Server rooms and equipment cabinets often hold a dozen small machines fed by one uninterruptible supply of about 3 kVA, which has too few sockets of its own. Their installers need a simple rack power distribution unit, one rack unit high. It is supplied through one C20 inlet and feeds twelve C13 outlets and one C19 outlet. It has no metering or switching.

An overload must not darken every machine. The user must see what has tripped and restore it by hand, without spares. Cords, including the supply cord, must be kept from working loose, by means moved without tools. The same delivered parts must let the body stand in front of the posts, sit back between them, or hang under a shelf.

The supply has its own 16 A protection. The unit works indoors, unattended, for years.

The maker builds electrical and enclosure equipment. It has assembly and test lines, machining, presswork, folding, welding and coating. Its suppliers offer circuit boards, castings, extrusions, springs, mouldings, headed parts, plating and catalogue components.

| Item | Target or limit |
|---|---|
| Volume | 20,000 a year |
| Factory cost | 22 euros at most |
| Supply | 230 V, 50/60 Hz, 13 A continuous |
| Connectors | IEC 60320 |
| Overload on C13 outlets | at least 4 of 12 stay live |
| Rack, IEC 60297, 1U | 43.65 mm high at most; 450 mm between posts; hole columns 465.1 mm apart, outer holes 31.75 mm apart, M6; 482.6 mm over flanges |
| Depth, face panel to back | 65 mm at most |
| Mass without cords | 1.4 kg at most |
| Force to draw a plug | 10 to 50 N |
| Plug pushed with 120 N or pulled with 50 N | connector moves under 1 mm |
| Finger force on cord keepers | 10 N at most |
| Live metal to housing | 3 mm at least |
| Surroundings | 0 to 45 °C, IP20 |

## Design

**What the face must hold**

The posts leave 450 mm. Two ear legs of 2 mm bring that to 446 mm for the body when it sits between them. Thirteen outlets, an inlet, overload protection and cord keepers must share this one row. I design the connector mountings for a 60 N pull and a 150 N push, at least a fifth above the brief.

1. **Two protected halves.** One 10 A breaker would drop all twelve C13 outlets at once. Twelve breakers with 18 mm nuts would take 216 mm of face. Two 10 A thermal breakers, one per six outlets, leave six live. The button springs out 3 mm to show the trip, and a push resets it.

2. **Outlets upright.** A C13 groove is 31 mm long and 23 mm wide. Laid flat at a 32 mm pitch, twelve take 384 mm. With the C19 flange (34), the inlet (28) and two breaker nuts (36) that makes 482 mm, which is too wide. Upright, they stand at a 24 mm pitch.

3. **Six outlets in one moulding.** A single outlet needs its own side walls and flange, about 28 mm. Twelve of them and the other fittings fill 434 of 446 mm. The remaining 12 mm cannot hold even the four 4 mm posts of the cord keepers. Six-way bodies share walls and have 148 mm flanges, so the row takes 394 mm and the body can be 439 mm wide. The material is flame-retardant PA6-GF30. Twelve barbs hold each body, and each catches the bare sheet by 0.55 mm when centred.

4. **One stamping per pole.** The three pins of a C13 lie at three heights, 7 mm apart, so three straight bars can run behind all six outlets. Separate outlets would need 36 push-on joints where the two banks need six. With the other fittings that is 46 against 16, and the cost target settles it.
   - Each bar is 0.8 mm tinned brass C260: a channel with six pairs of spring leaves and a 6.3 mm tab.
   - A 2 mm pin opens the 1 mm throat by 0.5 mm a side. Grip = 3 x 110,000 x (5 x 0.8³/12) x 0.5 / 15.1³ = 10 N.
   - Three pins with two leaves each, at a friction of 0.2 to 0.45, draw at 12 to 27 N.
   - The narrowest section, beside the tab, is 3.7 mm². At 10 A it carries 2.7 A/mm².

5. **The C19 outlet on the same principle.** Its pins are 6 mm wide, so the leaves are 7 mm wide. The grip is 12 to 14 N, and 16 A gives 4.3 A/mm² at the narrowest section. The terminals run vertically. The lowest ends 3.6 mm above the floor, or 3.2 mm with all play taken up.

6. **A housing of 1 mm steel.** The C19 flange is 41.5 mm high and sits on a face of 42.2 mm. A 1 mm cover makes 43.2 mm; a 1.5 mm cover would make 43.7 mm and miss 1U. Mass agrees: about 92,000 mm² of sheet weighs 0.72 kg at 1 mm, and 1.5 mm would bring the unit to about 1.5 kg. The chassis is face, floor, lips and inner end walls. The cover is top, back and outer ends.

7. **Keeping the face from rocking.** The face is bent up from the floor, and its top edge would be free. Screws through the top would need four more nuts and show on the outside. Instead, four 3 mm pins welded under the cover drop into slots in the face's lip. I estimate 0.2 mm of give under 150 N, after 0.3 mm of play.

8. **An ear that turns.** Each 2 mm steel ear has two countersunk M3 screws. Five nuts in each end let it turn by quarters about the middle screw. The flange's bearing face then lies level with the back, 11.5 mm behind the front, or 2.9 mm beyond the top or bottom. One shape serves both ends. If one ear takes the whole 150 N at a 12 mm lever, the bend sees 150 x 12 / (43.2 x 2²/6) = 62.5 MPa.

9. **One wire keeper per six cords.** Twelve separate clips would mean twelve pieces to buy and work. A comb of 1.8 mm stainless spring wire swings on two riveted eyes and puts a trough under each cord. Its farthest wire sweeps 21.15 mm about an axis 21.2 mm above the underside, so it never enters the rack space below. A forked bail does the same for the supply cord. It swings in from the right and straddles the cord.

10. **Depth is breaker plus wire.** Panel, breaker case, tab and push-on sleeve reach 46.5 mm behind the face. Another 11 mm for bending the wires and the 1 mm back give 58.5 mm. The rear lip has three notches, so that the wires of the lowest sleeves pass while these are pushed on.

11. **Earth and heat.** Supply earth has its own nut on a chassis stud; the leads to outlets and cover lie above it. Toothed washers under the ear screws bond the ears. The loss is estimated at 4 W. Over 0.09 m² of housing at 8 W/m²K that is about 6 K, so the housing needs no vents, which also suits IP20.

**How the pieces are made**

- Chassis, cover, ears: press tools and folding, then powder coat with threads and earth seats masked. Reliefs are cut at the corners.
- Socket bodies and lids: injection moulded, with 0.5° draft on the bodies' deep cores and pockets open to the rear.
- Bars and C19 terminals: progressive dies, tinned.
- Comb and bail: wire former, bent wider than they sit so that their ends press outward.
- Eyes: cold headed, cross drilled, blackened.
- Bought: inlet, breakers, screws, nuts, studs, weld pins, washers, 1.5 mm² wire, ring lugs and insulated receptacles. Catalogue parts avoid tooling and separate approval, which serves the cost.

**From bare sheet to tested unit**

1. Weld the cover pins; press in 14 nuts and two studs; coat; rivet the eyes.
2. Lay the bars and terminals in their bodies and screw on the lids.
3. Snap the banks, C19 outlet and inlet in from the front. Fit the breakers from behind and tighten their ring nuts.
4. Fit the loom, earth first. Bow the line wire between the breakers forward, 5 mm clear of the cover's stud.
5. Connect the cover's earth lead, lower the cover with its pins in the slots, and drive four rear screws.
6. Fit the ears, then spring in the combs and bail.
7. Test earth bond, insulation and polarity.

**Check against the brief**

- Volume: not shown. The processes suit 20,000 a year; assembly and test time per unit has to be worked out.
- Cost: not costed. Bars, six-way bodies, wire combs and catalogue parts serve it. A costing against 22 euros, keeper and breaker for the C19 outlet included, must precede release.
- 230 V, 13 A, 45 °C: to be tested for temperature rise, chiefly in the 1.5 mm² wires. Whether 13 A can still pass through breakers of a lower rating must be checked too, above all with the C19 outlet empty.
- IEC 60320 connectors: pin patterns met (C13 14 mm apart, earth 4 mm off; C19 and C20 13 and 8 mm); gauges and approval to be tested.
- Overload: met while the total stays within the supply's 16 A: one bank trips and six of twelve stay live. Missed when the outlets together overload the supply, which then drops all twelve. Both breakers must get a lower rating, so that the currents at which they trip and the C19 load together stay below what trips the supply. That rating has to be worked out for 0 °C, where thermal breakers hold the most current, and each bank will carry less.
- Rack height: met at nominal sizes, 43.48 of 43.65 mm. The bare sheet makes 43.2 mm, and four layers of powder, 0.07 mm each, add 0.28 mm. That leaves 0.17 mm for folding and thicker powder. Their tolerances have to be added up; if they exceed it, face and cover must be lower. A cover 0.2 mm higher would miss the limit by 0.03 mm once coated.
- Rack widths and holes: met. 482.6 mm over flanges, columns 465.1 mm, outer slots 31.75 mm apart and 7 mm high for M6; about 443.5 mm of bare metal passes between the posts.
- Three mounting positions: met with the same ears and screws.
- Depth: met, 58.5 of 65 mm.
- Mass: met, about 1.15 of 1.4 kg.
- Plug force: to be tested. Estimated 12 to 27 N for C13 and 14 to 39 N for C19.
- Years unattended: not shown. Brass leaves relax when warm, and 12 N is only 2 N above the limit. The grip left after years has to be worked out, and the leaves stiffened if it is too low.
- Connector movement: to be tested, estimated 0.5 mm for the face plus 0.2 mm of play in the snaps.
- Cords kept from working loose: missed at the C19 outlet, which has no keeper and relies on the grip of its contacts, and with plugs too long for the comb or bail; to be tested with real cords at the C13 outlets and the inlet. The C19 outlet must get a keeper of its own, which adds to the cost. It cannot copy the inlet's bail, which opens round the end of the case, so its swing between the breaker's nut and the inlet's bail has to be worked out.
- Keeper force: to be tested, estimated at about 1.5 N for the comb. The bail's force is still to be calculated.
- Live metal to housing: met for bare metal at drawn sizes, 3.2 mm at the worst place with all play taken up. Moulding and folding must be toleranced to stay within the 0.2 mm left. Wires and push-on clips come closer, inside their insulation.
- IP20: to be tested. The slots over live contacts are 2.5 mm wide.

**Trade-offs, and what stays open**

- The comb is a keeper and no lock. Its middle gives an estimated 0.5 mm per newton, so a middle plug can lose contact at about 10 N above its own grip.
- Comb and bail suit only plugs whose body or shoulder ends about 20 mm from the connector's face. Longer plugs cannot be kept, and square rear corners can stop the wires as they swing in. This is open until you name your cords: longer plugs need longer wires, and the comb then needs a new shape or swing, because its sweep clears the underside by only 0.05 mm.
- The C19 outlet has no breaker. Even with lower ratings on the banks, a larger C19 load than they allow for can exceed the inlet's 16 A. The upstream protection must then act, and it drops everything. That misses the brief: the outlet needs its own breaker, with rating and place to be settled once its load is known.
- Replacing the unit means shutting down the loads and pulling every cord. Nothing inside is serviced.

The model that follows still has the 10 A breakers and a C19 outlet with neither keeper nor breaker. Both hold up its release. What load will you put on the C19 outlet, and do the plugs of your cords end about 20 mm from the connector?

design.py (build123d, millimetres) builds the pieces and their assembly, and ends with product, the parts list, where each made piece names the folder of its shop programs. Its other words: bodies: what moves as one, the first standing still; joins: how the copies of a body hold; joints: a tree, each at 0 in the pose drawn; holds_by: the pair that keeps a setting, or hand, or load; flexible: thin and springy; stops: copies that meet at the end of a range; cables: drawn only; order: each copy with the way it comes from, and how far; show: about six seconds of the product at work; stands: false if it is held, hung or bolted down; mounted: what a wall, door or bench holds; set: formed after fitting; yearly: how many are made in a year; spec: the ratings, loads, sizes and flows of such a product; tools: tool points with their payload.

FILE: design.py
"""1U rack power distribution unit: C20 inlet, one C19 and twelve C13 outlets, two 10 A breakers."""
from math import cos, radians, sin

from build123d import *


# Case: x along the rack, y from the face to the back, z up
WIDTH, DEPTH, HEIGHT = 439, 58.5, 43.2  # four layers of powder add 0.28 to the height
SHEET, BEND_R, RELIEF = 1, 0.5, 1.5
HALF, FACE_H = SHEET / 2, HEIGHT - SHEET
MID = 21.2  # centre line of all that the face carries; the combs sweep 21.15 about it and stay above the underside
SEAM, CORNER = 1.5, 1.8  # the cover's front edge; how far flanges stop short of a corner
LIP, REAR_LIP = 12, 15
# Pins under the cover stand in slots of the face's lip: the face gives 0.2 under a push of 150 N
PINS_X, PIN_Y, PIN, PIN_SLOT = (-204, -68, 68, 204), 7, (3, 4), (6, 3.6)
END_X, END_Y, END_H = WIDTH / 2 - SHEET - 0.3, (14, 55), 41.5  # inner end walls
FLOOR_X = END_X - SHEET - BEND_R - HALF
M3, M3_CLEAR, CLINCH_HOLE = 3, 4, 4.2  # the screws go into self-clinching nuts
BACK_SCREWS, BACK_SINK = [(x, 9) for x in (-195, -65, 65, 195)], 5.4  # x and z
STUD, STUD_L, STUD_AT = 4, 15, (108, 42)  # earth stud in the bottom: x and y
COVER_STUD_L, COVER_STUD_AT = 8, (20, 30)  # earth stud in the cover's back: x and z
WASHER_T, RING_LUG_T, RING_LUG_L, BARREL_Z, NUT_H = 1, 0.8, 13, 1.8, 3.2  # what they carry, on seats that are masked from the powder

# Ears: IEC 60297 rack 19, 1U
RACK_W, RACK_HOLES, RACK_PITCH, RACK_SLOT = 482.6, 465.1, 15.875, (10, 7)
EAR_T, EAR_BEND_R, EAR_LEG = 2, 1.5, 43  # the right ear is the left one turned over
EAR_CORNER, EAR_LEG_CORNER = 3, 1.5
EAR_SCREWS = [(34, 0), (49, -7.5)]  # y, and z from mid-height; the rear one keeps clear of the bend
# An ear turns by quarters about its middle screw, and the other screw finds a hole each time
EAR_TURNS = [Vector(EAR_SCREWS[0]) + (Vector(EAR_SCREWS[1]) - Vector(EAR_SCREWS[0])).rotate(Axis.Z, turn) for turn in (90, 180, 270)]
END_HOLES = EAR_SCREWS + [(hole.X, hole.Y) for hole in EAR_TURNS]
EAR_HOLE, EAR_SINK = 4.2, 6.8
EAR_HEAD, CONE_WASHER = 6.72, 0.3  # toothed washers under the heads bond the ears to the chassis

# Sockets: x along the rack, y up, z out of the face
FLANGE, FLANGE_R, NOSE_H = 3, 1.5, 18
WALL, DRAFT, EDGE = 1.2, 0.5, 0.3
WINDOW_PLAY = 0.4  # twice that along a bank
FLOOR_Z = FLANGE - NOSE_H
BACK_Z = FLOOR_Z - 1.5  # the bus bars bear here when a plug is drawn
BAR_Z = BACK_Z - 3  # and here on the lid's ribs when it goes in
LID_Z, LID_T, RIB, CHANNEL = BAR_Z - 3, 1.8, 0.8, 5
ARM_W, ARM_L, ARM_SLOT = 5, 14, 1.5  # snap arms
BARB, BARB_L, PANEL_GAP = 0.75, 5, 1.35  # the gap takes the coated sheet
PILOT, LID_HOLE, BOSS, LID_SCREW_L = (2.55, 2.15), 3.3, 5.8, 8  # tapered holes; the screws end behind the grooves

# IEC 60320 C13 outlets, for pins 2 x 4 that stand 14 apart, earth 4 off
BANKS_X, PITCH, WAYS, POLE = (-138.5, 47.5), 24, 6, 7
OUTLETS = [(i - (WAYS - 1) / 2) * PITCH for i in range(WAYS)]
C13_NOSE, C13_GROOVE = (15.8, 23, 4.5, 2.5), (23, 31, 6.5, 5)  # width, height, chamfer, radius
C13_PINS, C13_SLOT = [(-2, -POLE), (-2, POLE), (2, 0)], (5, 2.5)  # line, neutral, earth
BANK_FLANGE = (148, 36)
BANK_BODY = ((WAYS - 1) * PITCH + C13_GROOVE[0] + 2 * WALL, C13_GROOVE[1] + 2 * WALL, 1)
ARM_OFF, CORE_X, CORE_Y = -1, 10.3, 13.6  # from an outlet's centre
BANK_ARMS = [x + ARM_OFF for x in OUTLETS]
FENCE, CHAMBER = (137, 23), (12.8, 3 * POLE - RIB, 3.6, 1.5)
BANK_CORES = [(x + CORE_X, y) for x in OUTLETS for y in (CORE_Y, -CORE_Y)]
BANK_SCREWS = BANK_CORES[0::4] + BANK_CORES[1::4]

# IEC 60320 C19 outlet and C20 inlet, for pins 6 x 2 that stand 13 apart, earth 8 off
C19_X, INLET_X = 170.5, 203
C19_NOSE, C19_GROOVE, C19_FLANGE = (20, 28, 3), (26.4, 34.4, 4.5), (34, 41.5)
C19_PINS, C19_SLOT = [(-4, -6.5), (-4, 6.5), (4, 0)], (2.5, 6.6)  # line, neutral, earth
C20_PINS = [(x, -y) for x, y in C19_PINS]  # an inlet mirrors its outlet
C19_END_WALL = 0.8  # thin, so that the window keeps off the bends of the face
C19_BODY = (C19_GROOVE[0] + 2 * WALL, C19_GROOVE[1] + 2 * C19_END_WALL, C19_GROOVE[2] + C19_END_WALL)
C19_ARMS = (-8, 8)  # two in each side wall
C19_POCKET, C19_POCKET_OFF, C19_FENCE = (10, 6.2, 0.6), 0.7, 9  # along and across a terminal
C19_CORE, C19_CORES = (6, 4.4, 0.6), [(4.3, 9.8), (4.3, -9.8)]
C19_SCREWS = [(-10.5, 0), (10.5, 0)]
C20_RECESS, C20_DEEP, INLET_FLANGE = (21, 29, 3), 20, (28, 36, 2)  # the C19 nose is as long as the recess is deep
C20_PIN, C20_LINE, C20_EARTH = (2, 6), 15, 18  # the longer earth blade makes first
INLET_BODY, INLET_BACK = (24.2, 32.2, 3), -19.3
INLET_WINDOW, INLET_BARB = (25, 33, 3), 1.5  # the snap version for a 1 mm panel: each barb catches by about 1
INLET_ARMS = [side * (ARM_W + ARM_SLOT) / 2 for side in (-1, 1)]  # two above and two below
INLET_RIBS = (24.7, 32.7)  # ribs centre it in the coated window
C19_DEEPER = Location((0, 0, NOSE_H - C20_DEEP))  # all behind the C19's longer nose

# Each pole is one stamping of hard brass: a channel, a pair of spring leaves for each pin, and a tab
STRIP, STRIP_R, RELIEF_W = 0.8, 0.65, 0.8
LEAF_SPAN, FLARE, FLARE_L = 3.8, 25, 1.8
# A 2 mm pin spreads each leaf 0.5 and is pinched with 10 N (C19: 12 N); the tips lie 5.2 behind the outlet's face.
THROAT, THROAT_Z = 1, -4
TAB_W, TAB_L, TAB_HOLE, TAB_HOLE_IN, TAB_CORNER = 6.3, 8.5, 1.65, 4, 0.8  # IEC 61210 push-on tab 6.3 x 0.8
TAB_Z, TAB_Y, TAB_ROOT = LID_Z - LID_T - TAB_L, LEAF_SPAN / 2, 0.7
BUS_BAR = dict(ends=(-63.5, 63.5), contacts=OUTLETS, leaf=5, tab=PITCH)
TERMINAL = dict(ends=(-5, 10.1), contacts=[-0.5], leaf=7, tab=6.95)
BAR_SEATS = [Location(pin) for pin in C13_PINS]
TERMINAL_SEATS = [Location(pin, turn) for pin, turn in zip(C19_PINS, (-90, 90, 90))]
SLEEVE, SLEEVE_L, SLEEVE_ON = (9, 4.6, 1), 19, 8  # insulated receptacles

# Breakers: M11 x 1 neck with a flat
BREAKER_OFF = 93
BREAKERS_X = [x + BREAKER_OFF for x in BANKS_X]
NECK, NECK_FLAT, NECK_H, NECK_PLAY, RING = 11, 4.5, 7, 0.3, (18, 4)
BUTTON, BUTTON_H = 7, 10
STROKE = 3  # the button springs out when the breaker trips
CASE, BREAKER_POLE = (14.5, 29, 26), 9

# Notches in the rear lip pass the wires of the lowest receptacles while these are pushed on
NOTCHES_X, NOTCH_W, NOTCH_Z, NOTCH_R = [*BREAKERS_X, C19_X], 16, 5, 2

# Cord retainers: spring wire whose ends press outward in their eyes, so that it stays where it is put.
# A comb's ends also bind in the eyes, which keeps it straight and holds it against 1.5 N of a finger.
# In its middle it gives 0.5 mm a newton and bears a pull of 30 N; the bail bears 70 N.
PIVOT_H, EYE_OFF, EYE_D, EYE_H, EYE_HOLE = 6, 77.5, 4, 8.5, 2.1
EYE_SEAT = (2.3, 2.3, 0.3)  # a square neck fills this seat and lines the hole up
EYE_TAIL, EYE_BORE, EYE_HEAD = 2.2, 1.4, (3.4, 0.4)  # the tail is hollow, so that it rolls over before the eye is crushed
EYES_X = [x + side * EYE_OFF for x in BANKS_X for side in (-1, 1)]
WIRE, WIRE_R, WIRE_END, ARM_X, SHOULDER = 1.8, 2.7, 81, 73.8, 5.5
REACH, RISE, COMB, COMB_LEAN, HUMP = 20, 8, 15, 13, 6.6
BAIL_ARM, BAIL_HOOK, BAIL_ANGLE = 21, 23, 56
BAIL_OUTER, BAIL_INNER, BAIL_ASIDE = 16.9, 11.3, -5
RETAINER_SWING, BAIL_SWING = (-89, 69), (-1, 151)
LUG_W, LUG_Y, LUG_T, LUG_HOLE = 5, 18.8, 1.6, 2.2

# Middle lines of the bent sheets, and the windows in the face
CHASSIS_LINE = [(LIP, FACE_H - HALF), (HALF, FACE_H - HALF), (HALF, HALF),
                (DEPTH - SHEET - HALF, HALF), (DEPTH - SHEET - HALF, REAR_LIP)]
CHASSIS_ENDS = [(HALF - END_X, END_H), (HALF - END_X, HALF), (END_X - HALF, HALF), (END_X - HALF, END_H)]
COVER_LINE = [(SEAM, HEIGHT - HALF), (DEPTH - HALF, HEIGHT - HALF), (DEPTH - HALF, 0)]
COVER_ENDS = [(HALF - WIDTH / 2, SEAM), (HALF - WIDTH / 2, HEIGHT - HALF),
              (WIDTH / 2 - HALF, HEIGHT - HALF), (WIDTH / 2 - HALF, SEAM)]
EAR_LINE = [(-EAR_T / 2, DEPTH - EAR_LEG), (-EAR_T / 2, DEPTH - EAR_T / 2), ((WIDTH - RACK_W) / 2, DEPTH - EAR_T / 2)]
WINDOWS = [*[(x, BANK_BODY[0] + 2 * WINDOW_PLAY, BANK_BODY[1] + WINDOW_PLAY, BANK_BODY[2]) for x in BANKS_X],
           (C19_X, C19_BODY[0] + WINDOW_PLAY, C19_BODY[1] + WINDOW_PLAY, C19_BODY[2]), (INLET_X, *INLET_WINDOW)]

UP = (Align.CENTER, Align.CENTER, Align.MIN)
DOWN = (Align.CENTER, Align.CENTER, Align.MAX)


def on_face(x, out=0):
    return Location((x, -out, MID), (90, 0, 0))


def on_end(x, side, holes=END_HOLES):
    """Screw places on the left (-1) or right (1) end, facing outward."""
    return [Plane((side * x, y, HEIGHT / 2 - side * z), z_dir=(side, 0, 0)).location for y, z in holes]


def on_back(y):
    """Screw places on the back, facing outward."""
    return [Plane((x, y, z), z_dir=(0, 1, 0)).location for x, z in BACK_SCREWS]


CHASSIS_SEATS = on_end(END_X, -1) + on_end(END_X, 1) + on_back(DEPTH - SHEET)
COVER_STUD = Location((COVER_STUD_AT[0], DEPTH, COVER_STUD_AT[1]), (90, 0, 0))


def folded(line, thickness=SHEET, radius=BEND_R):
    """The section of a bent sheet."""
    with BuildSketch() as section:
        with BuildLine():
            FilletPolyline(line, radius=radius + thickness / 2)
        trace(line_width=thickness)
    return section.sketch


def rounded(width, height, radius):
    with BuildSketch() as outline:
        RectangleRounded(width, height, radius)
    return outline.sketch


def keyed(width, height, corner, radius):
    """The C13 outline: two round corners, and two chamfered ones beside the earth pin."""
    with BuildSketch() as outline:
        Rectangle(width, height)
        chamfer(outline.vertices().group_by(Axis.X)[-1], corner)
        fillet(outline.vertices().sort_by(Axis.X)[2:], radius / 2)
        fillet(outline.vertices().group_by(Axis.X)[0], radius)
    return outline.sketch


def drafted(outline, start, end, edge=EDGE):
    """A boss or a core that narrows by the mould's draft from z = start to z = end."""
    with BuildPart() as prism:
        with BuildSketch(Plane.XY.offset(start)):
            add(outline)
        extrude(amount=end - start)
        draft(prism.faces().sort_by(Axis.Z)[1:-1], Plane((0, 0, start), z_dir=(0, 0, end - start)), DRAFT)
        if edge:
            fillet(prism.edges().group_by(Axis.Z)[-1 if end > start else 0], edge)
    return prism.part


def neck_outline(play=0):
    with BuildSketch() as neck:
        Circle((NECK + play) / 2)
        split(bisect_by=Plane((0, -NECK_FLAT - play / 2), z_dir=(0, 1, 0)))
    return neck.sketch


def make_chassis():
    """Face, bottom, two lips and two inner end walls."""
    with BuildPart() as chassis:
        with BuildSketch(Plane.YZ):
            add(folded(CHASSIS_LINE))
        extrude(amount=WIDTH / 2, both=True)
        with Locations((WIDTH / 2 - CORNER, 0, FACE_H - CORNER), (FLOOR_X, END_Y[0] - RELIEF, 0)):
            reliefs = Box(LIP, DEPTH, HEIGHT, align=Align.MIN, mode=Mode.SUBTRACT)
        mirror(reliefs, about=Plane.YZ, mode=Mode.SUBTRACT)
        with BuildSketch(Plane.XZ.offset(-END_Y[1])):
            add(folded(CHASSIS_ENDS))
        extrude(amount=END_Y[1] - END_Y[0])
        with BuildSketch(Plane.XZ):
            for x, *size in WINDOWS:
                with Locations((x, MID)):
                    RectangleRounded(*size)
            with Locations([(x, MID) for x in BREAKERS_X]):
                add(neck_outline(NECK_PLAY))
            with Locations([(x, MID) for x in EYES_X]):
                RectangleRounded(*EYE_SEAT)
        extrude(amount=-SHEET, mode=Mode.SUBTRACT)
        with BuildSketch(Plane.XY.offset(FACE_H)), Locations([(x, PIN_Y) for x in PINS_X]):
            SlotOverall(*PIN_SLOT)
        extrude(amount=-SHEET, mode=Mode.SUBTRACT)
        with BuildSketch(Plane.XZ.offset(SHEET - DEPTH)), Locations([(x, NOTCH_Z) for x in NOTCHES_X]):
            RectangleRounded(NOTCH_W, REAR_LIP, NOTCH_R, align=(Align.CENTER, Align.MIN))
        extrude(amount=SHEET, mode=Mode.SUBTRACT)
        with Locations(CHASSIS_SEATS):
            Hole(CLINCH_HOLE / 2, SHEET)
        with Locations(STUD_AT):
            Hole(STUD / 2, SHEET)
    return chassis.part


def make_cover():
    """Top, back and two end walls."""
    with BuildPart() as cover:
        with BuildSketch(Plane.YZ):
            add(folded(COVER_LINE))
        extrude(amount=WIDTH / 2 - CORNER, both=True)
        with BuildSketch(Plane.XZ.offset(CORNER - DEPTH)):
            add(folded(COVER_ENDS))
        extrude(amount=DEPTH - CORNER - SEAM)
        with Locations(on_end(WIDTH / 2, -1) + on_end(WIDTH / 2, 1)):
            Hole(M3_CLEAR / 2, SHEET)
        with Locations(on_back(DEPTH)):
            CounterSinkHole(M3_CLEAR / 2, BACK_SINK / 2, SHEET, 90)
        with Locations(COVER_STUD):
            Hole(STUD / 2, SHEET)
    return cover.part


def make_ear():
    """As on the left; x = 0 lies on the cover's end."""
    with BuildPart() as ear:
        with BuildSketch():
            add(folded(EAR_LINE, EAR_T, EAR_BEND_R))
        extrude(amount=HEIGHT / 2, both=True)
        fillet(ear.edges().filter_by(Axis.Y).group_by(Axis.X)[0], EAR_CORNER)
        fillet(ear.edges().filter_by(Axis.X).group_by(Axis.Y)[0], EAR_LEG_CORNER)
        with BuildSketch(Plane.XZ.offset(-DEPTH)):
            with Locations(((WIDTH - RACK_HOLES) / 2, 0)), GridLocations(0, RACK_PITCH, 1, 3):
                SlotOverall(*RACK_SLOT)
        extrude(amount=EAR_T, mode=Mode.SUBTRACT)
        with Locations([Plane((-EAR_T, y, z), z_dir=(-1, 0, 0)).location for y, z in EAR_SCREWS]):
            CounterSinkHole(EAR_HOLE / 2, EAR_SINK / 2, EAR_T, 90)
    return ear.part


def snap_arm(height, reach=BARB):
    """A barb, and the slot that frees its arm from the upper wall of a body of that height"""
    with BuildPart() as barb:
        with BuildSketch(Plane.YZ), Locations((height / 2, -PANEL_GAP)):
            Polygon((-0.2, 0), (-0.2, -BARB_L), (reach, -0.5), (reach, 0), align=None)
        extrude(amount=ARM_W / 2, both=True)
    with BuildPart() as slot:
        with BuildSketch(Plane.XZ.offset(-height / 2)):
            Rectangle(ARM_W + 2 * ARM_SLOT, ARM_L, align=(Align.CENTER, Align.MAX))
            with Locations((0, -PANEL_GAP)):
                Rectangle(ARM_W, ARM_L, align=(Align.CENTER, Align.MAX), mode=Mode.SUBTRACT)
        extrude(amount=1.5 * WALL)
    return barb.part, slot.part


def socket_shell(flange, body, groove, nose, centres, floor, back, arms, turn=0):
    """Flange and body, a nose in its groove at each centre, and snap arms above and below, or turned to the sides."""
    barb, slot = snap_arm(body[0] if turn else body[1])
    with BuildPart() as shell:
        with BuildSketch():
            RectangleRounded(*flange, FLANGE_R)
        extrude(amount=FLANGE)
        fillet(shell.edges().group_by(Axis.Z)[-1], EDGE)
        add(drafted(rounded(*body), 0, back, edge=0))
        with Locations([(x, 0) for x in centres]):
            add(drafted(groove, FLANGE, floor), mode=Mode.SUBTRACT)
            add(drafted(nose, floor, FLANGE))
        with Locations([Rotation(0, 0, turn) * Location((x, 0), side) for x in arms for side in (0, 180)]):
            add(slot, mode=Mode.SUBTRACT)
            add(barb)
    return shell.part


def bank_fence():
    with BuildSketch() as fence:
        RectangleRounded(*FENCE, 1)
        with Locations(BANK_SCREWS):
            Circle(BOSS / 2)
    return fence.sketch


def c19_fence():
    start, end = TERMINAL["ends"]
    with BuildSketch() as fence:
        with Locations(TERMINAL_SEATS), Locations((end + WALL, 0)):
            RectangleRounded(end - start + 4 * WALL, C19_FENCE, 1, align=(Align.MAX, Align.CENTER))
        with Locations(C19_SCREWS):
            Circle(BOSS / 2)
    return fence.sketch


def channels(fence, seats, ends):
    """The walls on a socket's back, with a channel for each pole"""
    with BuildPart() as walls:
        add(drafted(fence, BACK_Z, LID_Z, edge=0))
        with Locations(seats), Locations((sum(ends) / 2, 0)):
            add(drafted(rounded(ends[1] - ends[0] + 0.4, CHANNEL, 0.5), LID_Z, BACK_Z, edge=0), mode=Mode.SUBTRACT)
    return walls.part


def make_bank_body():
    """Six C13 outlets in one moulding."""
    with BuildSketch() as chambers:  # three in each nose
        add(keyed(*CHAMBER))
        with GridLocations(0, POLE, 1, 2):
            Rectangle(PITCH, RIB, mode=Mode.SUBTRACT)
    with BuildPart() as body:
        add(socket_shell(BANK_FLANGE, BANK_BODY, keyed(*C13_GROOVE), keyed(*C13_NOSE), OUTLETS, FLOOR_Z, BACK_Z, BANK_ARMS))
        add(channels(bank_fence(), BAR_SEATS, BUS_BAR["ends"]))
        with GridLocations(PITCH, 0, WAYS, 1):
            add([drafted(chamber, LID_Z, 0) for chamber in chambers.faces()], mode=Mode.SUBTRACT)
        with BuildSketch(), GridLocations(PITCH, 0, WAYS, 1), Locations(C13_PINS):
            Rectangle(*C13_SLOT)
        extrude(amount=FLANGE, mode=Mode.SUBTRACT)
        chamfer(body.edges(Select.LAST).group_by(Axis.Z)[-1], EDGE)
        with Locations(BANK_CORES):
            Cone(PILOT[0] / 2, PILOT[1] / 2, -LID_Z, align=DOWN, mode=Mode.SUBTRACT)
    return body.part


def make_c19_body():
    deeper = C19_DEEPER.position.Z
    with BuildPart() as body:
        add(socket_shell(C19_FLANGE, C19_BODY, rounded(*C19_GROOVE), rounded(*C19_NOSE), [0], FLOOR_Z + deeper, BACK_Z + deeper, C19_ARMS, 90))
        add(C19_DEEPER * channels(c19_fence(), TERMINAL_SEATS, TERMINAL["ends"]))
        with Locations(TERMINAL_SEATS), Locations((C19_POCKET_OFF, 0)):  # only the leaves enter the pockets
            add(drafted(rounded(*C19_POCKET), LID_Z + deeper, 0), mode=Mode.SUBTRACT)
        with Locations(C19_CORES):
            add(drafted(rounded(*C19_CORE), LID_Z + deeper, 0), mode=Mode.SUBTRACT)
        with BuildSketch(), Locations(C19_PINS):
            Rectangle(*C19_SLOT)
        extrude(amount=FLANGE, mode=Mode.SUBTRACT)
        chamfer(body.edges(Select.LAST).group_by(Axis.Z)[-1], EDGE)
        with Locations([(*screw, LID_Z + deeper) for screw in C19_SCREWS]):
            Cone(PILOT[0] / 2, PILOT[1] / 2, LID_SCREW_L - LID_T + 0.5, align=UP, mode=Mode.SUBTRACT)
    return body.part


def socket_lid(outline, screws, seats, ends, tab, ribs=1):
    """Shuts the contacts in: a rib backs each contact, and a slot passes each tab"""
    with BuildPart() as lid:
        with BuildSketch(Plane.XY.offset(LID_Z)):
            add(outline)
        extrude(amount=-LID_T)
        with BuildSketch(Plane.XY.offset(LID_Z)), Locations(seats), Locations((sum(ends) / 2, 0)):
            length = (ends[1] - ends[0]) / ribs
            with GridLocations(length, 0, ribs, 1):
                SlotOverall(length - 2, WALL)
        extrude(amount=BAR_Z - LID_Z)
        with BuildSketch(Plane.XY.offset(LID_Z)):
            with Locations(screws):
                Circle(LID_HOLE / 2)
            with Locations(seats), Locations((tab, TAB_Y)):
                Rectangle(TAB_W + 0.4, STRIP + 0.4)
        extrude(amount=-LID_T, mode=Mode.SUBTRACT)
    return lid.part

def make_bank_lid():
    return socket_lid(bank_fence(), BANK_SCREWS, BAR_SEATS, BUS_BAR["ends"], BUS_BAR["tab"], WAYS)


def make_c19_lid():
    return socket_lid(c19_fence(), C19_SCREWS, TERMINAL_SEATS, TERMINAL["ends"], TERMINAL["tab"])


def contact_line():
    """Middle line of two leaves that close to a throat and flare toward the pin."""
    throat = (THROAT + STRIP) / 2
    tip = (throat + FLARE_L * sin(radians(FLARE)), THROAT_Z + FLARE_L * cos(radians(FLARE)))
    leaf = [(LEAF_SPAN / 2, BAR_Z + STRIP / 2), (throat, THROAT_Z), tip]
    return [(-y, z) for y, z in reversed(leaf)] + leaf


TAB_LINE = [(0, BAR_Z + STRIP / 2), (TAB_Y, BAR_Z + STRIP / 2), (TAB_Y, TAB_Z)]

def push_on_tab():
    """From z = 0 back to its tip, in the plane y = 0."""
    with BuildPart() as tab:
        Box(TAB_W, STRIP, TAB_L, align=DOWN)
        chamfer(tab.edges().filter_by(Axis.Y).group_by(Axis.Z)[0], TAB_CORNER)
        with Locations(Plane.XZ.shift_origin((0, 0, TAB_HOLE_IN - TAB_L))):
            Hole(TAB_HOLE / 2, STRIP)
    return tab.part


def contact_bar(ends, contacts, leaf, tab):
    """A low channel along x whose walls rise to a pair of leaves at each pin; at the tab, one wall is bent down instead."""
    with BuildPart() as bar:
        with BuildSketch(Plane.YZ.offset(ends[0])):
            add(folded(contact_line(), STRIP, STRIP_R))
        extrude(amount=ends[1] - ends[0])
        with BuildSketch(Plane.XZ), Locations((0, BACK_Z)):
            Rectangle(WIDTH, NOSE_H, align=(Align.CENTER, Align.MIN))
            with Locations([(x, 0) for x in contacts]):
                Rectangle(leaf, NOSE_H, align=(Align.CENTER, Align.MIN), mode=Mode.SUBTRACT)
        extrude(amount=POLE, both=True, mode=Mode.SUBTRACT)
        with Locations((tab, TAB_ROOT, BAR_Z)):
            Box(TAB_W + 2 * RELIEF_W, POLE, BACK_Z - BAR_Z, align=(Align.CENTER, Align.MIN, Align.MIN), mode=Mode.SUBTRACT)
        with BuildSketch(Plane.YZ.offset(tab)):
            add(folded([*TAB_LINE[:2], (TAB_Y, TAB_Z + TAB_L)], STRIP, STRIP_R))
        extrude(amount=TAB_W / 2, both=True)
        add(Location((tab, TAB_Y, TAB_Z + TAB_L)) * push_on_tab())
    return bar.part


def make_bus_bar():
    return contact_bar(**BUS_BAR)


def make_c19_terminal():
    return contact_bar(**TERMINAL)


def make_eye(riveted=True):
    with BuildPart() as eye:
        Cylinder(EYE_D / 2, EYE_H, align=UP)
        fillet(eye.edges().sort_by(Axis.Z)[-1], 0.5)
        extrude(rounded(*EYE_SEAT), amount=-SHEET)
        head_d, head_h = EYE_HEAD
        end_d = head_d if riveted else EYE_TAIL
        with BuildSketch(Plane.XY.offset(-SHEET)):
            Circle(end_d / 2)
            Circle(EYE_BORE / 2, mode=Mode.SUBTRACT)
        extrude(amount=-head_h * (head_d**2 - EYE_BORE**2) / (end_d**2 - EYE_BORE**2))
        with Locations(Plane.YZ.shift_origin((0, 0, PIVOT_H))):
            Hole(EYE_HOLE / 2, EYE_D)
    return eye.part


def retainer_path():
    """Two pivots on x, two arms, and a comb whose six troughs take the cords."""
    down = -Vector(0, cos(radians(COMB_LEAN)), sin(radians(COMB_LEAN)))
    top = Vector(0, sin(radians(RISE)), cos(radians(RISE))) * REACH
    high, low, half = top + down * HUMP / 2, top + down * COMB, (PITCH - HUMP) / 2
    troughs = [[at + (x + dx, 0, 0) for at, dx in ((high, -half), (low, -half), (low, half), (high, half))] for x in OUTLETS]
    arm = [low + (ARM_X - SHOULDER, 0, 0), top + (ARM_X - SHOULDER, 0, 0), top + (ARM_X, 0, 0), Vector(ARM_X, 0), Vector(WIRE_END, 0)]
    troughs[0][:2], troughs[-1][-2:] = [(-p.X, p.Y, p.Z) for p in reversed(arm)], arm
    with BuildLine() as path:
        for trough in troughs:
            FilletPolyline(trough, radius=WIRE_R)
        for x, left, right in zip(OUTLETS, troughs, troughs[1:]):
            ThreePointArc(left[-1], top + (x + PITCH / 2, 0, 0), right[0])
    return path.wire()


def bail_path():
    """Two pivots on y, two arms, and a hook that goes round the cord."""
    hook_x, hook_z = BAIL_HOOK * cos(radians(BAIL_ANGLE)) - BAIL_ARM, BAIL_HOOK * sin(radians(BAIL_ANGLE))
    half = [(0, MID, 0), (0, BAIL_OUTER, 0), (-BAIL_ARM, BAIL_OUTER, 0), (-BAIL_ARM, BAIL_INNER, 0), (hook_x, BAIL_INNER, hook_z)]
    with BuildLine() as path:
        FilletPolyline(half + [(x, -y, z) for x, y, z in reversed(half)], radius=WIRE_R)
    return path.wire()


def wire_form(path, diameter):
    with BuildPart() as wire:
        with BuildSketch(Plane(path @ 0, z_dir=path % 0)):
            Circle(diameter / 2)
        sweep(path=path)
    return wire.part


def make_retainer():
    return wire_form(retainer_path(), WIRE)


def make_bail():
    return wire_form(bail_path(), WIRE)


# Bought parts

def make_inlet():
    barb, slot = snap_arm(INLET_BODY[1], INLET_BARB)
    with BuildPart() as inlet:
        with BuildSketch():
            RectangleRounded(*INLET_FLANGE)
        extrude(amount=FLANGE)
        fillet(inlet.edges().group_by(Axis.Z)[-1], EDGE)
        with BuildSketch():
            RectangleRounded(*INLET_BODY)
        extrude(amount=INLET_BACK)
        with GridLocations(0, INLET_BODY[1] / 2, 1, 2):
            Box(INLET_RIBS[0], RIB, BARB_L, align=DOWN)
        with GridLocations(4 * ARM_SLOT + 2 * ARM_W + RIB, 0, 2, 1):
            Box(RIB, INLET_RIBS[1], BARB_L, align=DOWN)
        with BuildSketch(Plane.XY.offset(FLANGE)):
            RectangleRounded(*C20_RECESS)
        extrude(amount=-C20_DEEP, mode=Mode.SUBTRACT)
        with Locations(C20_PINS):
            Box(*C20_PIN, -INLET_BACK, align=DOWN, mode=Mode.SUBTRACT)
        with PolarLocations(0, 2):
            with Locations([(x, 0) for x in INLET_ARMS]):
                add(slot, mode=Mode.SUBTRACT)
                add(barb)
            with Locations((0, LUG_Y)):  # feet of the bail's lugs
                Box(LUG_W, 2 * LUG_T, FLANGE, align=UP)
        with BuildSketch(Plane.XZ.offset(LUG_Y), Plane.XZ.offset(-LUG_Y - LUG_T)):
            Rectangle(LUG_W, PIVOT_H, align=(Align.CENTER, Align.MIN))
            with Locations((0, PIVOT_H)):
                Circle(LUG_W / 2)
                Circle(LUG_HOLE / 2, mode=Mode.SUBTRACT)
        extrude(amount=LUG_T)
    return inlet.part


def make_blade(length):
    with BuildPart() as blade:
        with BuildSketch(Plane.XY.offset(FLANGE - C20_DEEP + length)):
            Rectangle(*C20_PIN)
        extrude(amount=INLET_BACK - (FLANGE - C20_DEEP + length))
        chamfer(blade.edges().group_by(Axis.Z)[-1], 0.6)
        add(Location((0, 0, INLET_BACK), 90) * push_on_tab())
    return blade.part


def make_breaker():
    with BuildPart() as breaker:
        with Locations((0, 0, -SHEET)):
            Box(*CASE, align=DOWN)
        with BuildSketch(Plane.XY.offset(-SHEET)):
            add(neck_outline())
        extrude(amount=SHEET + NECK_H)
        Cylinder(BUTTON / 2 + 0.1, NECK_H, align=UP, mode=Mode.SUBTRACT)
        Cylinder(BUTTON / 2 + 0.7, STROKE + 2, align=DOWN, mode=Mode.SUBTRACT)
    return breaker.part


def make_button():
    with BuildPart() as button:
        with Locations((0, 0, -STROKE)):
            Cylinder(BUTTON / 2, BUTTON_H + STROKE, align=UP)
            fillet(button.edges().sort_by(Axis.Z)[-1], 0.8)
            Cylinder(BUTTON / 2 + 0.6, 2, align=DOWN)
    return button.part


def make_ring_nut():
    """Its rim is finely knurled"""
    with BuildPart() as nut:
        Cylinder(RING[0] / 2, RING[1], align=UP)
        fillet(nut.edges().sort_by(Axis.Z)[-1], 1)
        Hole(NECK / 2)
    return nut.part


def countersunk_screw(head, neck, length, drive):
    with BuildPart() as screw:
        Cone(neck / 2, head / 2, (head - neck) / 2, align=DOWN)
        Cylinder(M3 / 2, length, align=DOWN)
        with BuildSketch():
            RegularPolygon(drive / 2, 6, major_radius=False)
        extrude(amount=-1.1, mode=Mode.SUBTRACT)
    return screw.part


def make_tapping_screw():
    with BuildPart() as screw:
        Cylinder(5.5 / 2, 2.4, align=UP)
        fillet(screw.edges().sort_by(Axis.Z)[-1], 1)
        Cylinder(2.9 / 2, LID_SCREW_L, align=DOWN)
        chamfer(screw.edges().sort_by(Axis.Z)[0], 1)
    return screw.part


def make_clinch_nut():
    with BuildPart() as nut:
        Cylinder(6.3 / 2, 1.5, align=UP)
        Cylinder(CLINCH_HOLE / 2, 0.9, align=DOWN)
        Hole(M3 / 2)
    return nut.part


def make_stud(length):
    with BuildPart() as stud:
        Cylinder(STUD / 2, length, align=UP)
    return stud.part


def make_nut():
    with BuildPart() as nut:
        with BuildSketch():
            RegularPolygon(7 / 2, 6, major_radius=False)
            Circle(STUD / 2, mode=Mode.SUBTRACT)
        extrude(amount=NUT_H)
    return nut.part


def make_toothed_washer():
    """0.5 strip, as thick as its twisted teeth stand"""
    with BuildPart() as washer:
        with BuildSketch():
            Circle(4)
            Circle(4.3 / 2, mode=Mode.SUBTRACT)
            with PolarLocations(4, 8):
                Rectangle(2, 1, mode=Mode.SUBTRACT)
        extrude(amount=WASHER_T)
    return washer.part


def make_cone_washer():
    """Its teeth are pressed flat under the screw's head"""
    with BuildPart() as washer:
        with BuildSketch(Plane.XZ):
            inner, outer = M3 / 2 + 0.1, EAR_SINK / 2 - CONE_WASHER
            Polygon(*[(r, r - EAR_SINK / 2 + up) for r, up in ((inner, 0), (outer, 0), (outer, CONE_WASHER), (inner, CONE_WASHER))], align=None)
        revolve()
    return washer.part


def make_pin():
    with BuildPart() as pin:
        Cylinder(PIN[0] / 2, PIN[1], align=DOWN)
        chamfer(pin.edges().sort_by(Axis.Z)[0], 0.8)
    return pin.part


def make_receptacle():
    """z = 0 lies at the tab's tip. The brass clip, its crimp and the nylon sleeve are one body"""
    with BuildPart() as receptacle:
        with BuildSketch(Plane.XY.offset(SLEEVE_ON)):
            RectangleRounded(*SLEEVE)
        extrude(amount=-SLEEVE_L)
        Box(TAB_W, STRIP - 0.04, SLEEVE_ON, align=UP, mode=Mode.SUBTRACT)  # the clip pinches the tab
        with BuildSketch(Plane.XY.offset(SLEEVE_ON - SLEEVE_L)):
            SlotOverall(6, 3)
        extrude(amount=SLEEVE_ON, mode=Mode.SUBTRACT)
    return receptacle.part


def make_ring_lug():
    with BuildPart() as lug:
        with BuildSketch():
            Circle(4)
            Rectangle(8, 3, align=(Align.MIN, Align.CENTER))
            Circle(4.3 / 2, mode=Mode.SUBTRACT)
        extrude(amount=RING_LUG_T)
        with BuildSketch(Plane.YZ.offset(RING_LUG_L)), Locations((0, BARREL_Z)):
            Circle(2)
            Circle(1.2, mode=Mode.SUBTRACT)
        extrude(amount=-6)
    return lug.part


BANKS, BREAKERS, C19, INLET = [on_face(x) for x in BANKS_X], [on_face(x) for x in BREAKERS_X], on_face(C19_X), on_face(INLET_X)
C19_BACK = C19 * C19_DEEPER
# Tips of the tabs: line, neutral and earth of each socket; feed and load of each breaker
INLET_TABS = [INLET * Location((*pin, INLET_BACK - TAB_L), 90) for pin in C20_PINS]
C19_TABS = [C19_BACK * seat * Location((TERMINAL["tab"], TAB_Y, TAB_Z)) for seat in TERMINAL_SEATS]
BANK_TABS = [[at * seat * Location((BUS_BAR["tab"], TAB_Y, TAB_Z)) for seat in BAR_SEATS] for at in BANKS]
BREAKER_TABS = [[at * Location((0, y, -SHEET - CASE[2] - TAB_L), 90) for y in (BREAKER_POLE, -BREAKER_POLE)] for at in BREAKERS]
TABS = [at for tabs in (INLET_TABS, C19_TABS, *BANK_TABS, *BREAKER_TABS) for at in tabs]
EAR_SEATS = [at for side in (-1, 1) for at in on_end(WIDTH / 2 + EAR_T, side, EAR_SCREWS)]
# The inlet's earth has a nut to itself; the leads to the outlets and to the cover lie over it
FIRST_NUT = SHEET + WASHER_T + RING_LUG_T
TOP_WASHER = FIRST_NUT + NUT_H + 3 * RING_LUG_T
WASHERS = [Location((*STUD_AT, SHEET)), Location((*STUD_AT, TOP_WASHER)), COVER_STUD * Location((0, 0, SHEET))]
NUTS = [Location((*STUD_AT, FIRST_NUT)), Location((*STUD_AT, TOP_WASHER + WASHER_T)), COVER_STUD * Location((0, 0, FIRST_NUT))]
LUGS = [Location((*STUD_AT, FIRST_NUT - RING_LUG_T))]
LUGS += [Location((*STUD_AT, FIRST_NUT + NUT_H + i * RING_LUG_T), turn) for i, turn in enumerate((30, 160, 200))]
LUGS += [COVER_STUD * Location((0, 0, SHEET + WASHER_T))]

if __name__ == "__main__":
    ear, eye, retainer, ring_lug, nut = make_ear(), make_eye(), make_retainer(), make_ring_lug(), make_nut()
    bank_body, bank_lid, bus_bar = make_bank_body(), make_bank_lid(), make_bus_bar()
    terminal, receptacle, cover_pin, cone_washer = make_c19_terminal(), make_receptacle(), make_pin(), make_cone_washer()
    breaker, button, ring_nut, line_blade = make_breaker(), make_button(), make_ring_nut(), make_blade(C20_LINE)
    tab = Location((0, 0, TAB_L)) * push_on_tab()
    ear_screw, cover_screw = countersunk_screw(EAR_HEAD, M3, 6, 2), countersunk_screw(BACK_SINK, M3_CLEAR, 4, 1.5)
    lid_screws = [at * Location((*p, LID_Z - LID_T), (180, 0, 0))
                  for at, screws in zip((*BANKS, C19_BACK), (BANK_SCREWS, BANK_SCREWS, C19_SCREWS)) for p in screws]
    lid_screw, clinch_nut, washer = make_tapping_screw(), make_clinch_nut(), make_toothed_washer()
    assembly = Compound(children=[
        Location() * make_chassis(),  # Chassis-1
        Location() * make_cover(),  # Cover-1
        Location((-WIDTH / 2, 0, HEIGHT / 2)) * ear,  # Ear-1
        Location((WIDTH / 2, 0, HEIGHT / 2), (0, 180, 0)) * ear,  # Ear-2
        *[at * bank_body for at in BANKS],  # C13 bank
        *[at * bank_lid for at in BANKS],  # Bank lid
        *[at * seat * bus_bar for at in BANKS for seat in BAR_SEATS],  # Bus bar
        C19 * make_c19_body(),  # C19 outlet-1
        C19_BACK * make_c19_lid(),  # C19 lid-1
        *[C19_BACK * seat * terminal for seat in TERMINAL_SEATS],  # C19 terminal
        *[at * lid_screw for at in lid_screws],  # Lid screw
        INLET * make_inlet(),  # Inlet-1
        *[INLET * Location(pin) * line_blade for pin in C20_PINS[:2]],  # Inlet blade
        INLET * Location(C20_PINS[2]) * make_blade(C20_EARTH),  # Inlet earth blade-1
        *[at * breaker for at in BREAKERS],  # Breaker
        *[at * button for at in BREAKERS],  # Breaker button
        *[at * tab for tabs in BREAKER_TABS for at in tabs],  # Breaker tab
        *[at * ring_nut for at in BREAKERS],  # Ring nut
        *[at * receptacle for at in TABS],  # Receptacle
        *[on_face(x) * eye for x in EYES_X],  # Eye
        *[on_face(x, PIVOT_H) * retainer for x in BANKS_X],  # Retainer
        on_face(INLET_X, PIVOT_H) * Rotation(0, BAIL_ASIDE, 0) * make_bail(),  # Bail-1
        Location(STUD_AT) * make_stud(STUD_L),  # Earth stud-1
        COVER_STUD * make_stud(COVER_STUD_L),  # Cover stud-1
        *[Location((x, PIN_Y, FACE_H)) * cover_pin for x in PINS_X],  # Cover pin
        *[at * washer for at in WASHERS],  # Toothed washer
        *[at * ring_lug for at in LUGS],  # Earth lug
        *[at * nut for at in NUTS],  # Earth nut
        *[at * Location((0, 0, -SHEET), (180, 0, 0)) * clinch_nut for at in CHASSIS_SEATS],  # Clinch nut
        *[at * cover_screw for at in on_back(DEPTH)],  # Cover screw
        *[at * cone_washer for at in EAR_SEATS],  # Ear washer
        *[at * Location((0, 0, CONE_WASHER - (EAR_SINK - EAR_HEAD) / 2)) * ear_screw for at in EAR_SEATS],  # Ear screw
    ])

FRONT, REAR, LEFT, RIGHT, ABOVE, BELOW = [0, -1, 0], [0, 1, 0], [-1, 0, 0], [1, 0, 0], [0, 0, 1], [0, 0, -1]


def copies(name, last, first=1):
    return [f"{name}-{i}" for i in range(first, last + 1)]


def mouth(at):
    """Where the wire leaves the receptacle on that tab."""
    return (at * Location((0, 0, SLEEVE_ON - SLEEVE_L))).position


def wire(colour, *points):
    """A 1.5 mm2 wire through points, each with the way that it runs there."""
    return {"d": 3, "finish": f"{colour} plastic", "through": [["case", list(p), way] for p, way in points]}


def link(colour, start, end, y, z):
    """A wire from one tab to another further left, along a lane at y and z behind the sockets."""
    start, end = mouth(start), mouth(end)
    lane = [start.X - 10, end.X + 10] if start.X - end.X > 40 else [(start.X + end.X) / 2]
    return wire(colour, (start, REAR), *[((x, y, z), LEFT) for x in lane], (end, FRONT))


LUG_ENDS = [(at * Location((RING_LUG_L, 0, BARREL_Z))).position for at in LUGS]
POLES = copies("Bus bar", 6) + copies("C19 terminal", 3)
TAB_OWNERS = [*copies("Inlet blade", 2), "Inlet earth blade-1", *POLES[6:], *POLES[:6], *copies("Breaker tab", 4)]
LINE, NEUTRAL, EARTH = "brown", "blue", "#7fb800"  # earth is striped green and yellow
SOCKET, POWDER, BLACK = "PA6-GF30 V0", "#2b2b2d paint", "#262626 plastic"
C20 = "IEC 60320 C20 snap-in inlet 16 A 250 V with bail lugs"
TRIP = "thermal circuit breaker 10 A 250 V, push to reset"

product = {
    "name": "1U rack PDU, 12 x C13 and 1 x C19",
    "yearly": 20000,
    "pieces": {
        "Chassis": {"folder": "chassis", "material": "steel DC01", "finish": POWDER},
        "Cover": {"folder": "cover", "material": "steel DC01", "finish": POWDER},
        "Ear": {"folder": "ear", "material": "steel DC01", "finish": POWDER},
        "C13 bank": {"folder": "bank_body", "material": SOCKET, "finish": BLACK},
        "Bank lid": {"folder": "bank_lid", "material": SOCKET, "finish": BLACK},
        "Bus bar": {"folder": "bus_bar", "material": "brass C260", "finish": "tin"},
        "C19 outlet": {"folder": "c19_body", "material": SOCKET, "finish": BLACK},
        "C19 lid": {"folder": "c19_lid", "material": SOCKET, "finish": BLACK},
        "C19 terminal": {"folder": "c19_terminal", "material": "brass C260", "finish": "tin"},
        "Eye": {"folder": "eye", "material": "cold-heading steel C10C", "finish": "blackened steel", "set": True},
        "Retainer": {"folder": "retainer", "material": "stainless spring steel 301", "finish": "stainless steel", "flexible": True},
        "Bail": {"folder": "bail", "material": "stainless spring steel 301", "finish": "stainless steel", "flexible": True},
        "Inlet": {"bought": C20, "material": "PA6 V0", "finish": BLACK, "grams": 7},
        "Inlet blade": {"bought": C20, "material": "brass C260", "finish": "nickel", "grams": 2},
        "Inlet earth blade": {"bought": C20, "material": "brass C260", "finish": "nickel", "grams": 2},
        "Breaker": {"bought": TRIP, "material": "bakelite", "finish": BLACK, "grams": 16,
                    "threads": [{"male": True, "d": NECK, "pitch": 1, "from": [0, 0, -SHEET], "to": [0, 0, NECK_H]}]},
        "Breaker button": {"bought": TRIP, "material": "PA6 V0", "finish": "#303030 plastic", "grams": 1},
        "Breaker tab": {"bought": TRIP, "material": "brass C260", "finish": "tin", "grams": 0.4},
        "Ring nut": {"bought": "ring nut M11 x 1", "material": "PA6", "finish": BLACK, "grams": 1,
                     "threads": [{"male": False, "d": NECK, "pitch": 1, "from": [0, 0, 0], "to": [0, 0, RING[1]]}]},
        "Lid screw": {"bought": f"TAPPING 2.9x{LID_SCREW_L}"},
        "Ear screw": {"bought": "ISO10642 M3x6", "finish": "blackened steel"},
        "Ear washer": {"bought": "countersunk toothed lock washer DIN 6797 V 3.2", "material": "spring steel", "finish": "blackened steel", "grams": 0.05},
        "Cover pin": {"bought": "capacitor-discharge weld pin 3 x 4, without flange", "material": "mild steel S235", "finish": POWDER, "grams": 0.2},
        "Receptacle": {"bought": "fully insulated crimp push-on receptacle 6.3 x 0.8, 20 A, for one or two wires of 1.5 mm2",
                       "material": "brass C260", "finish": "#d9d4c0 plastic", "grams": 1.2},
        "Cover screw": {"bought": "undercut countersunk chassis screw M3 x 4", "material": "steel", "finish": "blackened steel", "grams": 0.25,
                        "threads": [{"male": True, "d": M3, "pitch": 0.5, "from": [0, 0, -0.7], "to": [0, 0, -4]}]},
        "Clinch nut": {"bought": "CLINCH M3"},
        "Earth stud": {"bought": "STUD M4x15"},
        "Cover stud": {"bought": "STUD M4x8"},
        "Earth nut": {"bought": "ISO4032 M4"},
        "Toothed washer": {"bought": "toothed lock washer DIN 6797 A 4.3", "material": "spring steel", "finish": "zinc steel", "grams": 0.2},
        "Earth lug": {"bought": "crimp ring terminal M4, 1.5 mm2", "material": "copper", "finish": "tin", "grams": 0.7},
    },
    "bodies": {"case": ["Chassis-1"], "left retainer": ["Retainer-1"], "right retainer": ["Retainer-2"], "bail": ["Bail-1"],
               "left button": ["Breaker button-1"], "right button": ["Breaker button-2"]},

    "joins": [[c, "Chassis-1", "snap"] for c in ("C13 bank-1", "C13 bank-2", "C19 outlet-1", "Inlet-1")]
    + [[c, "Chassis-1", "stake"] for c in copies("Eye", 4)]
    + [[c, "Chassis-1", "press"] for c in ("Earth stud-1", *copies("Clinch nut", 14))] + [["Cover stud-1", "Cover-1", "press"]]
    + [[c, "Cover-1", "weld"] for c in copies("Cover pin", 4)]  # a stud weld, which leaves no mark on the top
    + [[c, owner, "press"] for c, owner in zip(copies("Receptacle", len(TABS)), TAB_OWNERS)],  # pushed onto the tabs

    "joints": [
        *[{"name": f"{side} retainer", "type": "hinge", "on": "case", "moves": f"{side} retainer", "at": [x, -PIVOT_H, MID],
           "axis": [1, 0, 0], "range": RETAINER_SWING, "holds_by": [f"Retainer-{i}", f"Eye-{2 * i}"]}
          for i, side, x in zip((1, 2), ("left", "right"), BANKS_X)],
        {"name": "bail", "type": "hinge", "on": "case", "moves": "bail", "at": [INLET_X, -PIVOT_H, MID], "axis": [0, 0, 1],
         "range": BAIL_SWING, "holds_by": ["Bail-1", "Inlet-1"]},
        *[{"name": f"{side} button", "type": "slide", "on": "case", "moves": f"{side} button", "at": [x, 0, MID], "axis": FRONT,
           "range": [0, STROKE], "holds_by": [f"Breaker button-{i}", f"Breaker-{i}"]}
          for i, side, x in zip((1, 2), ("left", "right"), BREAKERS_X)],
    ],
    "stops": [{"joint": joint, "at": at, "between": [copy, stop]} for joint, copy, swing, stops in (
        ("left retainer", "Retainer-1", RETAINER_SWING, ("C13 bank-1", "Chassis-1")),
        ("right retainer", "Retainer-2", RETAINER_SWING, ("C13 bank-2", "Chassis-1")),
        ("bail", "Bail-1", BAIL_SWING, ("C19 outlet-1", "Chassis-1"))) for at, stop in zip(swing, stops)],
    "cables": [  # crimped at both ends: each bank is fed through its breaker, and earth goes to the stud first
        link(LINE, INLET_TABS[0], C19_TABS[0], 52, 16),
        link(LINE, INLET_TABS[0], BREAKER_TABS[1][0], 52, 39),
        wire(LINE, (mouth(BREAKER_TABS[1][0]), REAR), ((130, 53, 38), LEFT), ((COVER_STUD_AT[0], 44, 38), LEFT), ((-35, 53, 38), LEFT),
             (mouth(BREAKER_TABS[0][0]), FRONT)),  # bowed forward, so that the cover's stud comes down behind it
        *[link(LINE, tabs[1], bank[0], 53, 16) for tabs, bank in zip(BREAKER_TABS, BANK_TABS)],
        wire(NEUTRAL, (mouth(INLET_TABS[1]), REAR), ((186, 45, 26), ABOVE), ((174, 53, 35), LEFT), (mouth(C19_TABS[1]), FRONT)),
        link(NEUTRAL, C19_TABS[1], BANK_TABS[1][1], 54, 26),
        link(NEUTRAL, BANK_TABS[1][1], BANK_TABS[0][1], 50, 23),
        wire(EARTH, (mouth(INLET_TABS[2]), REAR), ((211, 48, 12), BELOW), ((198, 53, 3), LEFT), ((155, 53, 3), LEFT), (LUG_ENDS[0], LEFT)),
        wire(EARTH, (LUG_ENDS[1], RIGHT), ((135, 50, 21), RIGHT), ((162, 52, 21), RIGHT), (mouth(C19_TABS[2]), FRONT)),
        wire(EARTH, (LUG_ENDS[2], LEFT), ((84, 50, 19), LEFT), (mouth(BANK_TABS[1][2]), FRONT)),
        link(EARTH, BANK_TABS[1][2], BANK_TABS[0][2], 50, 19.5),
        wire(EARTH, (LUG_ENDS[3], LEFT), ((85, 36, 6), LEFT), ((40, 34, 6), LEFT), ((30, 36, 20), ABOVE), ((45, 44, 34), RIGHT),
             (LUG_ENDS[4], LEFT)),  # slack for lifting the cover
    ],
    "order": [
        {"put": ["Chassis-1"]},
        # nuts and studs are pressed into the bare sheet, before the coating
        *[{"put": copies("Clinch nut", last, first), "from": way, "travel": 5} for first, last, way in ((1, 5, RIGHT), (6, 10, LEFT), (11, 14, FRONT))],
        {"put": ["Earth stud-1"], "from": BELOW, "travel": 20},
        {"put": copies("Eye", 4), "from": FRONT, "travel": 10},  # pressed onto a riveting horn; the left one's horn comes in ahead of the end wall
        *[{"group": name, "steps": [{"put": [body]}, *[{"put": put, "from": REAR, "travel": 25} for put in (POLES[3 * i:3 * i + 3], [lid], screws)]]}
          for i, (name, body, lid, screws) in enumerate((
              ("left bank", "C13 bank-1", "Bank lid-1", copies("Lid screw", 6)),
              ("right bank", "C13 bank-2", "Bank lid-2", copies("Lid screw", 12, 7)),
              ("C19", "C19 outlet-1", "C19 lid-1", copies("Lid screw", 14, 13))))],
        *[{"put": [group], "from": FRONT, "travel": 35} for group in ("@left bank", "@right bank", "@C19")],
        {"put": ["Inlet-1", *copies("Inlet blade", 2), "Inlet earth blade-1"], "from": FRONT, "travel": 35},
        *[{"put": [f"Breaker-{i}", f"Breaker button-{i}", *copies("Breaker tab", 2 * i, 2 * i - 1)],
           "path": [[0, 15, 0], [0, 0, 10], [0, 60, 0]]} for i in (1, 2)],
        {"put": copies("Ring nut", 2), "from": FRONT, "travel": 15},
        *[{"put": [c], "from": ABOVE, "travel": 45}
          for c in ("Toothed washer-1", "Earth lug-1", "Earth nut-1", *copies("Earth lug", 4, 2), "Toothed washer-2", "Earth nut-2")],
        {"put": copies("Receptacle", len(TABS)), "path": [[0, TAB_L, 0], [0, 0, 45]]},
        {"group": "cover", "steps": [{"put": ["Cover-1"]}, {"put": copies("Cover pin", 4), "from": BELOW, "travel": 10},
                                     {"put": ["Cover stud-1"], "from": REAR, "travel": 10},
                                     *[{"put": [c], "from": FRONT, "travel": 10} for c in ("Toothed washer-3", "Earth lug-5", "Earth nut-3")]]},
        {"put": ["@cover"], "from": ABOVE, "travel": 45},
        {"put": copies("Cover screw", 4), "from": REAR, "travel": 10},
        *[{"put": put, "from": [side, 0, 0], "travel": 25}
          for side, i in ((-1, 1), (1, 2)) for put in ([f"Ear-{i}"], copies("Ear washer", 2 * i, 2 * i - 1), copies("Ear screw", 2 * i, 2 * i - 1))],
        # the wires are squeezed until their ends spring into the eyes and lugs
        {"put": copies("Retainer", 2), "from": FRONT, "travel": 15},
        {"put": ["Bail-1"], "from": FRONT, "travel": 15},
    ],
    "show": [
        {"move": {"left retainer": 65, "right retainer": 65, "bail": 145}, "seconds": 1.6},  # clear for the plugs
        {"move": {"left retainer": -COMB_LEAN, "right retainer": -COMB_LEAN, "bail": BAIL_ANGLE - BAIL_ASIDE}, "seconds": 1.4},  # behind the plugs
        {"move": {"left button": STROKE, "right button": STROKE}, "seconds": 0.4},  # tripped
        {"move": {"left button": 0}, "seconds": 0.8},
        {"move": {"right button": 0}, "seconds": 0.8},
        {"move": {"left retainer": 0, "right retainer": 0, "bail": 0}, "seconds": 1},
    ],
    "stands": False,
    "mounted": ["Ear-1", "Ear-2"],
    "spec": {
        "size": [RACK_W, None, HEIGHT], "volts": 230, "watts": 3000, "ip": 20,  # the watts pass through; about 4 W are lost inside
        "grams": 1150,
        "mates": [["Ear-1", "rack 19 1U"], ["C13 bank-1", "C13"], ["C19 outlet-1", "C19"], ["Inlet-1", "C20"]],
        "swap": {"pull": FRONT, "grip": "Cover-1", "tools": True},
        "amps": {"Bus bar-1": 10, "C19 terminal-1": 16},
        # the inlet's blades are live only while the supply's connector covers them
        "live": {c: 230 for i, c in enumerate(POLES) if i % 3 < 2},
        "loads": [{"on": c, "newtons": newtons, "way": way}  # the hardest plug to draw, and a hand's push
                  for c in ("C13 bank-1", "C19 outlet-1", "Inlet-1") for newtons, way in ((60, FRONT), (150, REAR))],
    },
}
